Hand-over after the visit to the contract analysis laboratory

They run fluorometers all day on volatile samples and want a fluorescence cuvette with a stopper, clear on all four sides. Light enters one side and is read at 90 degrees, and some runs are straight-through absorbance. Their dealer would take about 5,000 a year.

**Fit**
- Standard sprung cuvette holder, opening 12.65 to 13 mm. The body must be 12.5 x 12.5 x 45 mm.
- Beam centres at 8.5, 15 or 20 mm above the holder floor, depending on the instrument; beam up to 8 mm across.
- The lid closes 60 mm above the holder floor. Nothing above the body may be wider than 15 mm.
- The cell changer takes 12 g per closed, empty cell.

**Optics**
- Light path 10.00 mm in both directions, within 0.05 mm.
- At least 75% transmission through the empty cell, from 220 to 2,200 nm.

**Use**
- 3.5 mL of sample, plus at least 0.3 mL of air so that it mixes when inverted.
- Water, ethanol, acetone and hexane. Nothing may leach into the sample, and no grease.
- No drop lost in 10 minutes upside down.
- Gloved fingers close it with 20 N at most and pull it open with 10 N at most.
- A 1,000 microlitre pipette tip, 7 mm across at its widest inside the cell, must reach the floor.
- Runs at 5 to 60 °C, always below the sample's boiling point.

**Price**
The dealer wants to pay about 100 dollars. Cells get dropped and chipped, so they are reordered often.

**Who makes it**
Us: a scientific glass shop with flameworking, furnaces, sawing, grinding, polishing and coating, and a small machine shop for metals and plastics. We can buy mouldings, rubber parts, springs, metalwork and printed packaging from our usual suppliers.

The designer's answer:

**What the envelope leaves me**

The holder fixes the outside at 12.5 mm and the optics fix the inside at 10 mm, so every window is (12.5 − 10)/2 = 1.25 mm thick. The real freedom is in the height. The sample and its air need 3.8 mL, which is 38 mm of a 10 x 10 chamber. Only 7 mm of the 45 remains for the floor and for whatever holds the stopper.

The loads are small, but the material is brittle. The fingers may push 20 N on the stopper, and a volatile sample can build pressure until the stopper lifts. I want long-term tension in the glass below about 7 MPa.

Wavelength and solvents settle the glass. Borosilicate absorbs well above 220 nm, and acetone attacks clear acrylic. Far-UV fused silica passes the whole band. At 220 nm each surface reflects about 4.4%, so four surfaces pass 0.956⁴ = 84%, against the 75% asked.

**Getting two accurate paths out of flat plates**

A drawn square tube is cheap, but its inner faces come as drawn, and I can't lap them 40 mm deep at this price. Hollowing a solid block has the same trouble. Flat plates can be lapped and polished before they are joined, so I build the cell from plates and fuse them. Cement is out because of the solvents.

The arrangement matters more than the plates. If a full square base goes under a finished four-sided tube, two separately made windows sit between the other two. Any difference in their widths opens a wedge at a seam. I avoid that by making a U first. Two narrow windows, 10 mm wide and 38.75 mm high, stand on a base of 12.5 x 10 mm that runs under both. A 10.00 mm gauge block sets the distance between them and is drawn out before fusing. Both open sides of the U are then lapped as one, to a width of 10.00 mm. Two wide windows, 12.5 x 40 mm, cover those sides, each lying on a single flat face. The gauge sets one path and the lapped width sets the other.

All upright seams lie outside the central 10 mm, clear of an 8 mm beam. The lowest beam reaches down to 8.5 − 4 = 4.5 mm, and the floor is at 1.25 mm.

The base is 1.25 mm thick, from the same sheet as the windows. At 3 mm it would leave 37 mm of chamber, so only 0.2 mL of air. At 1.25 mm the chamber holds 10 x 10 x 38.75 = 3.875 mL. A 3.5 mL fill stands 35 mm deep, its surface 36.25 mm above the holder floor and well over the highest beam.

**A round hole on a square cell**

A square plug in the open chamber would have to seal along four inside corners and could not be twisted free. I put a block 5 mm high on top, 12.5 mm square and flush with the windows, with a round conical socket. A 6 mm block would cut the air to 0.275 mL, so 5 mm it is.

For the stopper I look at three seals:
- **Rubber.** Of the affordable grades, fluorocarbon rubber swells in acetone and EPDM in hexane.
- **Ground silica stopper.** It wants grease or matched grinding, and the price rules out matching.
- **PTFE cone.** It stands all four solvents and is soft enough to conform to a ground socket without grease. I take this one.

The taper is 1:10 on the diameter, a slope of 0.05 per side. I take friction of PTFE on ground silica as 0.1. At 1:5 the slope would equal the friction and the stopper would not hold. At 1:20 a scatter of 0.02 mm on the diameter would move the seat by 0.4 mm instead of 0.2 mm.

The socket's cone is 9.3 mm across if carried up to the top face, where a lead-in eases the rim to about 9.8 mm. It narrows to a clear 8.82 mm above the bevelled throat, so the 7 mm pipette tip passes. The throat bevel opens to 9.22 mm, which still leaves 0.39 mm of ceiling before the chamber wall. The socket therefore never cuts the seam.

**How hard it grips**

Seated, the cone is 0.02 mm larger than the socket. I expect roughness to take up half. With PTFE at 500 MPa and a Poisson's ratio of 0.46, the pressure is 500 x 0.01/(9.05 x 0.54) = 1.0 MPa. The cones touch over 4 mm, between the lead-ins, which gives 116 N of thrust on the socket wall.
- Press home: 116 x (0.1 + 0.05) = 17.5 N.
- Pull out: 116 x (0.1 − 0.05) = 5.8 N.
- Twist loose: 46 N mm, or about 3.6 N at each side of the head.

At the top of the contact the block wall is 1.625 mm thick. Mean hoop stress there is 1.0 x 9.25/(2 x 1.625) = 2.8 MPa, and about 3.4 MPa at the bore. Pressure lifts the stopper at 5.8 N/64 mm² = 0.09 MPa. A window clamped across its 10 mm span then sees 0.09 x 10²/(2 x 1.25²) = 2.9 MPa. At this grip the stopper gives way before the glass does. Heated closed from 5 to 60 °C it grips 9.5 times as hard, and the window would see 9.5 x 2.9 = 28 MPa before it lifts, far over my limit.

The stopper's cone runs to a rounded shoulder 8 mm above the tip, so about 2.5 mm of straight cone stays above the block. About 1.2 mm of it can serve as a reserve for wear and creep before the sinking tip cuts the air below 0.3 mL. The head is 12.8 mm across and 3.8 mm thick, and its underside stands 5 mm clear of the block. It can't bottom before the cone seals. Its flat top, 9.2 mm across, lets it park head down with the wetted tip in the air. It is solid: at about 2.4 g there is no weight worth saving, and the thin wall of a hollow one would creep and lose its grip.

**Making 5,000 a year**

All the windows and the base are diced from one thickness of silica sheet. Only the faces that end up inside or in a seam are finished first. The top block is diced from plate, core-drilled, and its cone ground with a diamond tool from the wide end. PTFE can't be injection moulded. The stopper is turned from rod, tip outward in one set-up, so that no jaw marks the sealing cone. I buy silica sheet and plate, PTFE rod and a printed box, and no finished parts of the cell.

Assembly runs in this order:
1. Set the narrow windows on the base against the gauge, draw the gauge out sideways, fuse, and lap both sides of the U.
2. Fuse on the wide windows and lap the top of the tube.
3. Fuse on the top block, wide end of the socket upward.
4. Anneal, then grind the outside to size, put 0.2 mm bevels on the outer edges against chipping, and polish.
5. Wash, measure both paths, press in the stopper and leak-test inverted. Then open, empty and dry the cell, lay the stopper back in loose, so that a warm van can't tighten it, and pack the cell in its printed box.

**Against the brief**

- Body 12.5 x 12.5 x 45 mm: met.
- Beam clear at all three heights: met.
- Under the lid: met, 53.8 of 60 mm. Width above the body: met, 12.8 of 15 mm.
- Mass: met, about 9 of 12 g.
- Paths 10.00 mm within 0.05: nominal in both directions; to be tested on every cell.
- Transmission: 84% worked from reflection at 220 nm; the whole band is to be tested.
- Sample and air: met, 3.5 mL plus 0.375 mL, against 0.3 mL.
- Solvents, leaching and grease: met; the sample touches only silica and PTFE.
- Ten minutes inverted: to be tested.
- Closing and opening force: 17.5 N and 5.8 N worked for room temperature; to be tested at 5 and 60 °C. A cell closed at 5 °C and opened at 20 °C misses the 10 N: its grip grows at least 2.5 times, and 2.5 x 5.8 = 14.5 N. Opened at 60 °C, its grip has grown 9.5 times, and it takes 9.5 x 5.8 = 55 N.
- Pipette to the floor: met, 8.82 mm clear for 7 mm.
- 5 to 60 °C: met only if the stopper is seated at the working temperature. A cell heated or cooled while closed misses it.
- Price: not costed. One sheet thickness for five plates, seams lapped as one and a one-piece turned stopper serve it, but the cost must be worked out against the 100 dollars.

The temperature limit is the main open miss. PTFE grows about 0.001 mm per °C on this diameter, plus about 0.03 mm near 19 °C, where its crystals change, and silica hardly moves. Away from that step, cooling by about 10 °C uses up the half of the squeeze that grips; warming by as much doubles the grip and takes the block near 6 MPa. From 5 to 60 °C the gripping squeeze grows from 0.01 to 0.095 mm, and the block sees 9.5 x 2.8 = 27 MPa, nearly four times my limit. The user must twist the stopper loose before the holder changes temperature, then seat it again. There is no vent, so a volatile sample warmed while closed can lift the stopper and spit. Before release, cells closed at 5 °C must be heated to 60 °C, to test whether the block survives a forgotten stopper. The sum says it may not, so the stopper must change to one that gives as it warms, such as a PTFE lip on a spring, or the laboratory must be asked whether it accepts the loosening. Every cell is to come in a box, not in the model yet, printed with the warning: loosen the stopper before heating or cooling, and before a cold cell warms up on the bench.

Two more weak spots follow from the plain taper. Nothing stops a hard push, and 35 N also brings the block near 6 MPa, and its bore to about 7; the socket must narrow to thicken the wall. The hold also depends on friction staying above 0.05; it must be measured wet with each solvent, and the taper made slimmer if it falls short. Finally, the flat ceiling corners around the round socket keep a few drops when the cell is poured out, so a pipette empties it better.

design.py (build123d, millimetres) builds the pieces and their assembly, and ends with product, the parts list, where each made piece names the folder of its shop programs. Its other words: bodies: what moves as one, the first standing still; joins: how the copies of a body hold; joints: a tree, each at 0 in the pose drawn; holds_by: the pair that keeps a setting, or hand, or load; loose: taken away before the rest moves; order: each copy with the way it comes from, and how far; show: about six seconds of the product at work; yearly: how many are made in a year; spec: the ratings, loads, sizes and flows of such a product.

FILE: design.py
from math import degrees, pi, radians, sqrt, tan

from build123d import *


# Cell: its outside fits a standard cuvette holder
SIDE = 12.5
HEIGHT = 45
PATH = 10  # both light paths
WALL = (SIDE - PATH) / 2
BASE_T = WALL  # leaves a chamber of 3.9 mL: 3.5 mL of sample, and air under the stopper
BLOCK_H = 5
WINDOW_H = HEIGHT - BLOCK_H
NARROW_H = WINDOW_H - BASE_T
BEVEL = 0.2  # on the cell's outer edges and the socket's throat, against chipping

# Ground socket, with the 1:10 taper of a ground joint
TAPER = 1 / 10  # on the diameter; it takes up the scatter of both cones
SOCKET_D = 9.3  # at the block's top face
THROAT_D = SOCKET_D - TAPER * BLOCK_H
LEAD_IN = 0.5  # length of the lead-ins on the socket's rim and the stopper's tip
LEAD_ANGLE = 30
LEAD_STEP = LEAD_IN * tan(radians(LEAD_ANGLE))

# Stopper: a plain solid taper; seated, its tip is level with the block's underside
SQUEEZE = 0.02  # on the diameter; the hand sets it by pressing the stopper home
TIP_D = THROAT_D + SQUEEZE
STOPPER_L = 13.8
CONE_L = 8
SHOULDER_L = 1
SHOULDER_R = 1
NECK_D = 7.6
NECK_R = 0.5  # under the head
HEAD_D = 12.8
HEAD_T = 3.8
HEAD_R = 1.8

# Handling
LIFT = 10  # takes the stopper clear of the block
TWIST = 90
SEATING = round(SQUEEZE / TAPER, 2)  # the stopper's travel from first touch to seated
HOLDER_DEPTH = 30  # of the instrument's holder
FILL_DEPTH = 20  # of a pipette's tip below the rim
EMPTY_DEPTH = HEIGHT - BASE_T - 0.25  # the tip just clear of the floor

# Forces on the seated taper, in N, MPa, N mm and degrees
PTFE_E, POISSON, FRICTION = 500, 0.46, 0.1
BEDDING = 0.01  # of the squeeze, taken up by the roughness of the ground and the turned face
STOPPER_N = 0.02  # its weight
SLOPE = TAPER / 2
SEAL_R = (THROAT_D + SOCKET_D) / 4
CONE_N = pi * (BLOCK_H - 2 * LEAD_IN) * (SQUEEZE - BEDDING) * PTFE_E / (1 - POISSON)
PUSH_N = round(CONE_N * (FRICTION + SLOPE), 1)
PULL_N = round(CONE_N * (FRICTION - SLOPE), 1)
TURN_FRICTION = sqrt(FRICTION ** 2 - SLOPE ** 2)  # what the wedge's own thrust leaves
TORQUE = round(CONE_N * TURN_FRICTION * SEAL_R)
LOOSE_AT = round(degrees(SEATING * TURN_FRICTION / SLOPE / SEAL_R), 1)  # turned so far, the cone has climbed off its seat


def make_wide_window():
    """Lies on its inner face, its foot at y = 0; covers one open side of the U."""
    with BuildPart() as window:
        with BuildSketch():
            Rectangle(SIDE, WINDOW_H, align=(Align.CENTER, Align.MIN))
        extrude(amount=WALL)
        outer = window.edges().group_by(Axis.Z)[-1].sort_by(Axis.Y)[:-1]
        foot = window.edges().filter_by(Axis.Z).group_by(Axis.Y)[0]
        chamfer(outer + foot, BEVEL)
    return window.part


def make_narrow_window():
    """Lies on its inner face, its foot at y = 0; two of them stand on the base and form a U with it."""
    with BuildPart() as window:
        with BuildSketch():
            Rectangle(PATH, NARROW_H, align=(Align.CENTER, Align.MIN))
        extrude(amount=WALL)
    return window.part


def make_base():
    """The foot of the U: it runs under both narrow windows, so none of its edges has to fit between others."""
    with BuildPart() as base:
        with BuildSketch():
            Rectangle(SIDE, PATH)
        extrude(amount=BASE_T)
        chamfer(base.edges().group_by(Axis.Z)[0].filter_by(Axis.Y), BEVEL)
    return base.part


def socket_profile():
    """Radius and height of the socket's wall, from the bevelled throat to the rim."""
    throat_r = (THROAT_D + TAPER * BEVEL) / 2
    seat_r = (SOCKET_D - TAPER * LEAD_IN) / 2
    return [(throat_r + BEVEL, 0), (throat_r, BEVEL), (seat_r, BLOCK_H - LEAD_IN), (seat_r + LEAD_STEP, BLOCK_H)]


def make_top_block():
    with BuildPart() as block:
        with BuildSketch():
            Rectangle(SIDE, SIDE)
        extrude(amount=BLOCK_H)
        chamfer(block.edges().filter_by(Axis.Z) + block.edges().group_by(Axis.Z)[-1], BEVEL)
        with BuildSketch(Plane.XZ):
            Polygon((0, 0), *socket_profile(), (0, BLOCK_H), align=None)
        revolve(axis=Axis.Z, mode=Mode.SUBTRACT)
    return block.part


def stopper_section():
    """Half section of the stopper: radius along x, and height above the tip along y."""
    seal_r = (TIP_D + TAPER * LEAD_IN) / 2
    shoulder = ((TIP_D + TAPER * CONE_L) / 2, CONE_L)
    neck = [(NECK_D / 2, CONE_L + SHOULDER_L), (NECK_D / 2, STOPPER_L - HEAD_T)]
    rim = [(HEAD_D / 2, STOPPER_L - HEAD_T), (HEAD_D / 2, STOPPER_L)]
    with BuildSketch() as section:
        Polygon((0, 0), (seal_r - LEAD_STEP, 0), (seal_r, LEAD_IN), shoulder, *neck, *rim, (0, STOPPER_L), align=None)
        for corners, radius in (([shoulder], SHOULDER_R), (neck, NECK_R), (rim, HEAD_R)):
            fillet([section.vertices().sort_by_distance(corner)[0] for corner in corners], radius)
    return section.face()


def make_stopper():
    section = stopper_section()
    with BuildPart() as stopper:
        with BuildSketch(Plane.XZ):
            add(section)
        revolve(axis=Axis.Z)
    return stopper.part


if __name__ == "__main__":
    wide_window, narrow_window = make_wide_window(), make_narrow_window()
    upright = Location((0, -PATH / 2, 0), (90, 0, 0))
    assembly = Compound(children=[
        Location((0, 0, 0)) * make_base(),  # Base-1
        *[Rot(Z=turn) * upright * wide_window for turn in (0, 180)],  # Wide window
        *[Pos(Z=BASE_T) * Rot(Z=turn) * upright * narrow_window for turn in (90, 270)],  # Narrow window
        Location((0, 0, WINDOW_H)) * make_top_block(),  # Top block-1
        Location((0, 0, WINDOW_H)) * make_stopper(),  # Stopper-1
    ])

WIDE = ["Wide window-1", "Wide window-2"]
NARROW = ["Narrow window-1", "Narrow window-2"]
CELL = ["Base-1", *WIDE, *NARROW, "Top block-1"]
SEAL = ["Stopper-1", "Top block-1"]
BY_THE_HEAD = {"grip": "Stopper-1", "at": [HEAD_D / 2, 0, WINDOW_H + STOPPER_L - HEAD_T / 2],
               "hold": "Top block-1", "by": [SEAL], "source": "worked"}
BY_THE_BLOCK = {"grip": "Top block-1", "at": [SIDE / 2, 0, HEIGHT - BLOCK_H / 2], "source": "worked"}
IN_THE_HOLDER = {**BY_THE_BLOCK, "mate": "cuvette holder", "by": ["the holder's leaf spring"], "source": "estimated"}
PULL_OUT = {"joint": "stopper.slide", "from": 0, "to": LIFT, **BY_THE_HEAD,
            "curve": [[0, PULL_N], [SEATING, STOPPER_N], [LIFT, STOPPER_N]]}
PIPETTE = {"mate": "pipette tip", "from": 0, **BY_THE_BLOCK, "by": ["nothing: the tip passes clear"]}
QUARTZ = {"material": "quartz glass", "finish": "clear"}  # far-UV fused silica

product = {
    "name": "Quartz fluorescence cuvette with stopper, 3.5 mL",
    "yearly": 5000,
    "pieces": {
        "Base": {"folder": "base", **QUARTZ},
        "Wide window": {"folder": "wide_window", **QUARTZ},
        "Narrow window": {"folder": "narrow_window", **QUARTZ},
        "Top block": {"folder": "top_block", **QUARTZ},
        "Stopper": {"folder": "stopper", "material": "PTFE", "finish": "white plastic"},
    },
    "bodies": {"cell": CELL, "stopper": ["Stopper-1"]},
    # Each seam is fused over its whole face in a furnace fixture, with no bead or cement
    "joins": [
        *[[wide, narrow, "weld"] for wide in WIDE for narrow in NARROW],
        *[[window, end, "weld"] for window in WIDE + NARROW for end in ("Base-1", "Top block-1")],
    ],
    "joints": [{"name": "stopper", "type": "turn-slide", "on": "cell", "moves": "stopper", "at": [0, 0, HEIGHT],
                "axis": [0, 0, 1], "range": [0, LIFT], "loose": True, "holds_by": SEAL}],
    "order": [
        {"put": ["Base-1"]},
        # First firing: the narrow windows are set on the base against a gauge block, PATH thick and of their full height,
        # which is drawn out sideways. Both sides of the fused U are then lapped as one, to PATH
        {"put": NARROW, "from": [0, 0, 1], "travel": 10},
        # Second firing; the tube's top is then lapped as one
        {"put": ["Wide window-2"], "from": [0, 1, 0], "travel": 10},
        {"put": ["Wide window-1"], "from": [0, -1, 0], "travel": 10},
        # Third firing; the cell is then annealed, and its outside is ground to size, bevelled and polished as one
        {"put": ["Top block-1"], "from": [0, 0, 1], "travel": 10},
        {"put": ["Stopper-1"], "from": [0, 0, 1], "travel": LIFT},
    ],
    "show": [
        {"move": {"stopper.turn": TWIST}, "seconds": 1},
        {"move": {"stopper.slide": LIFT}, "seconds": 2},
        {"move": {"stopper.slide": 0}, "seconds": 2},
        {"move": {"stopper.turn": 0}, "seconds": 1},
    ],
    "spec": {
        "size": [HEAD_D, HEAD_D, WINDOW_H + STOPPER_L],
        "grams": 9,
        "mates": [["Wide window-1", "cuvette"]],
        "wetted": [*CELL, "Stopper-1"],
        "meets": ["water", "ethanol", "acetone", "hexane"],
        # Like every stoppered cell it has no vent and is no pressure vessel: the stopper lifts at 0.9 bar, and no sample is
        # brought to the boil. The stopper lies loose while the holder heats or cools, and is seated at the working temperature
        "range_c": [5, 60],
        "acts": [
            {"act": "lift", "mate": "bench", **BY_THE_BLOCK, "by": ["weight"], "curve": [[0, 0.08], [50, 0.08]]},
            {"act": "ground joint, pull the stopper out", **PULL_OUT},
            {"act": "fill through the open socket", "to": FILL_DEPTH, **PIPETTE, "curve": [[0, 0], [FILL_DEPTH, 0]]},
            {"act": "ground joint, press the stopper home", "joint": "stopper.slide", "from": LIFT, "to": 0, **BY_THE_HEAD,
             "curve": [[LIFT, -STOPPER_N], [SEATING, -STOPPER_N], [0, PUSH_N]]},
            {"act": "load into the holder", "from": HOLDER_DEPTH, "to": 0, **IN_THE_HOLDER,
             "curve": [[HOLDER_DEPTH, 0], [25, 2], [22, 1.5], [0, 1.5]]},
            # As it turns the stopper rises by SEATING, and then lies in the socket by its weight
            {"act": "twist the stopper loose before heating or cooling", "joint": "stopper.turn", "from": 0, "to": TWIST, **BY_THE_HEAD,
             "curve": [[0, 0], [0.3, TORQUE], [LOOSE_AT, 0.1], [TWIST, 0.1]]},
            {"act": "ground joint, seat the stopper at the working temperature", "joint": "stopper.slide", "from": SEATING, "to": 0,
             **BY_THE_HEAD, "curve": [[SEATING, 0], [0, PUSH_N]]},
            {"act": "unload from the holder", "from": 0, "to": HOLDER_DEPTH, **IN_THE_HOLDER,
             "curve": [[0, 1.7], [22, 1.7], [25, 0.12], [HOLDER_DEPTH, 0.12]]},
            {"act": "ground joint, open straight after the run", **PULL_OUT},
            {"act": "empty through the open socket", "to": EMPTY_DEPTH, **PIPETTE, "curve": [[0, 0], [EMPTY_DEPTH, 0]]},
        ],
    },
}
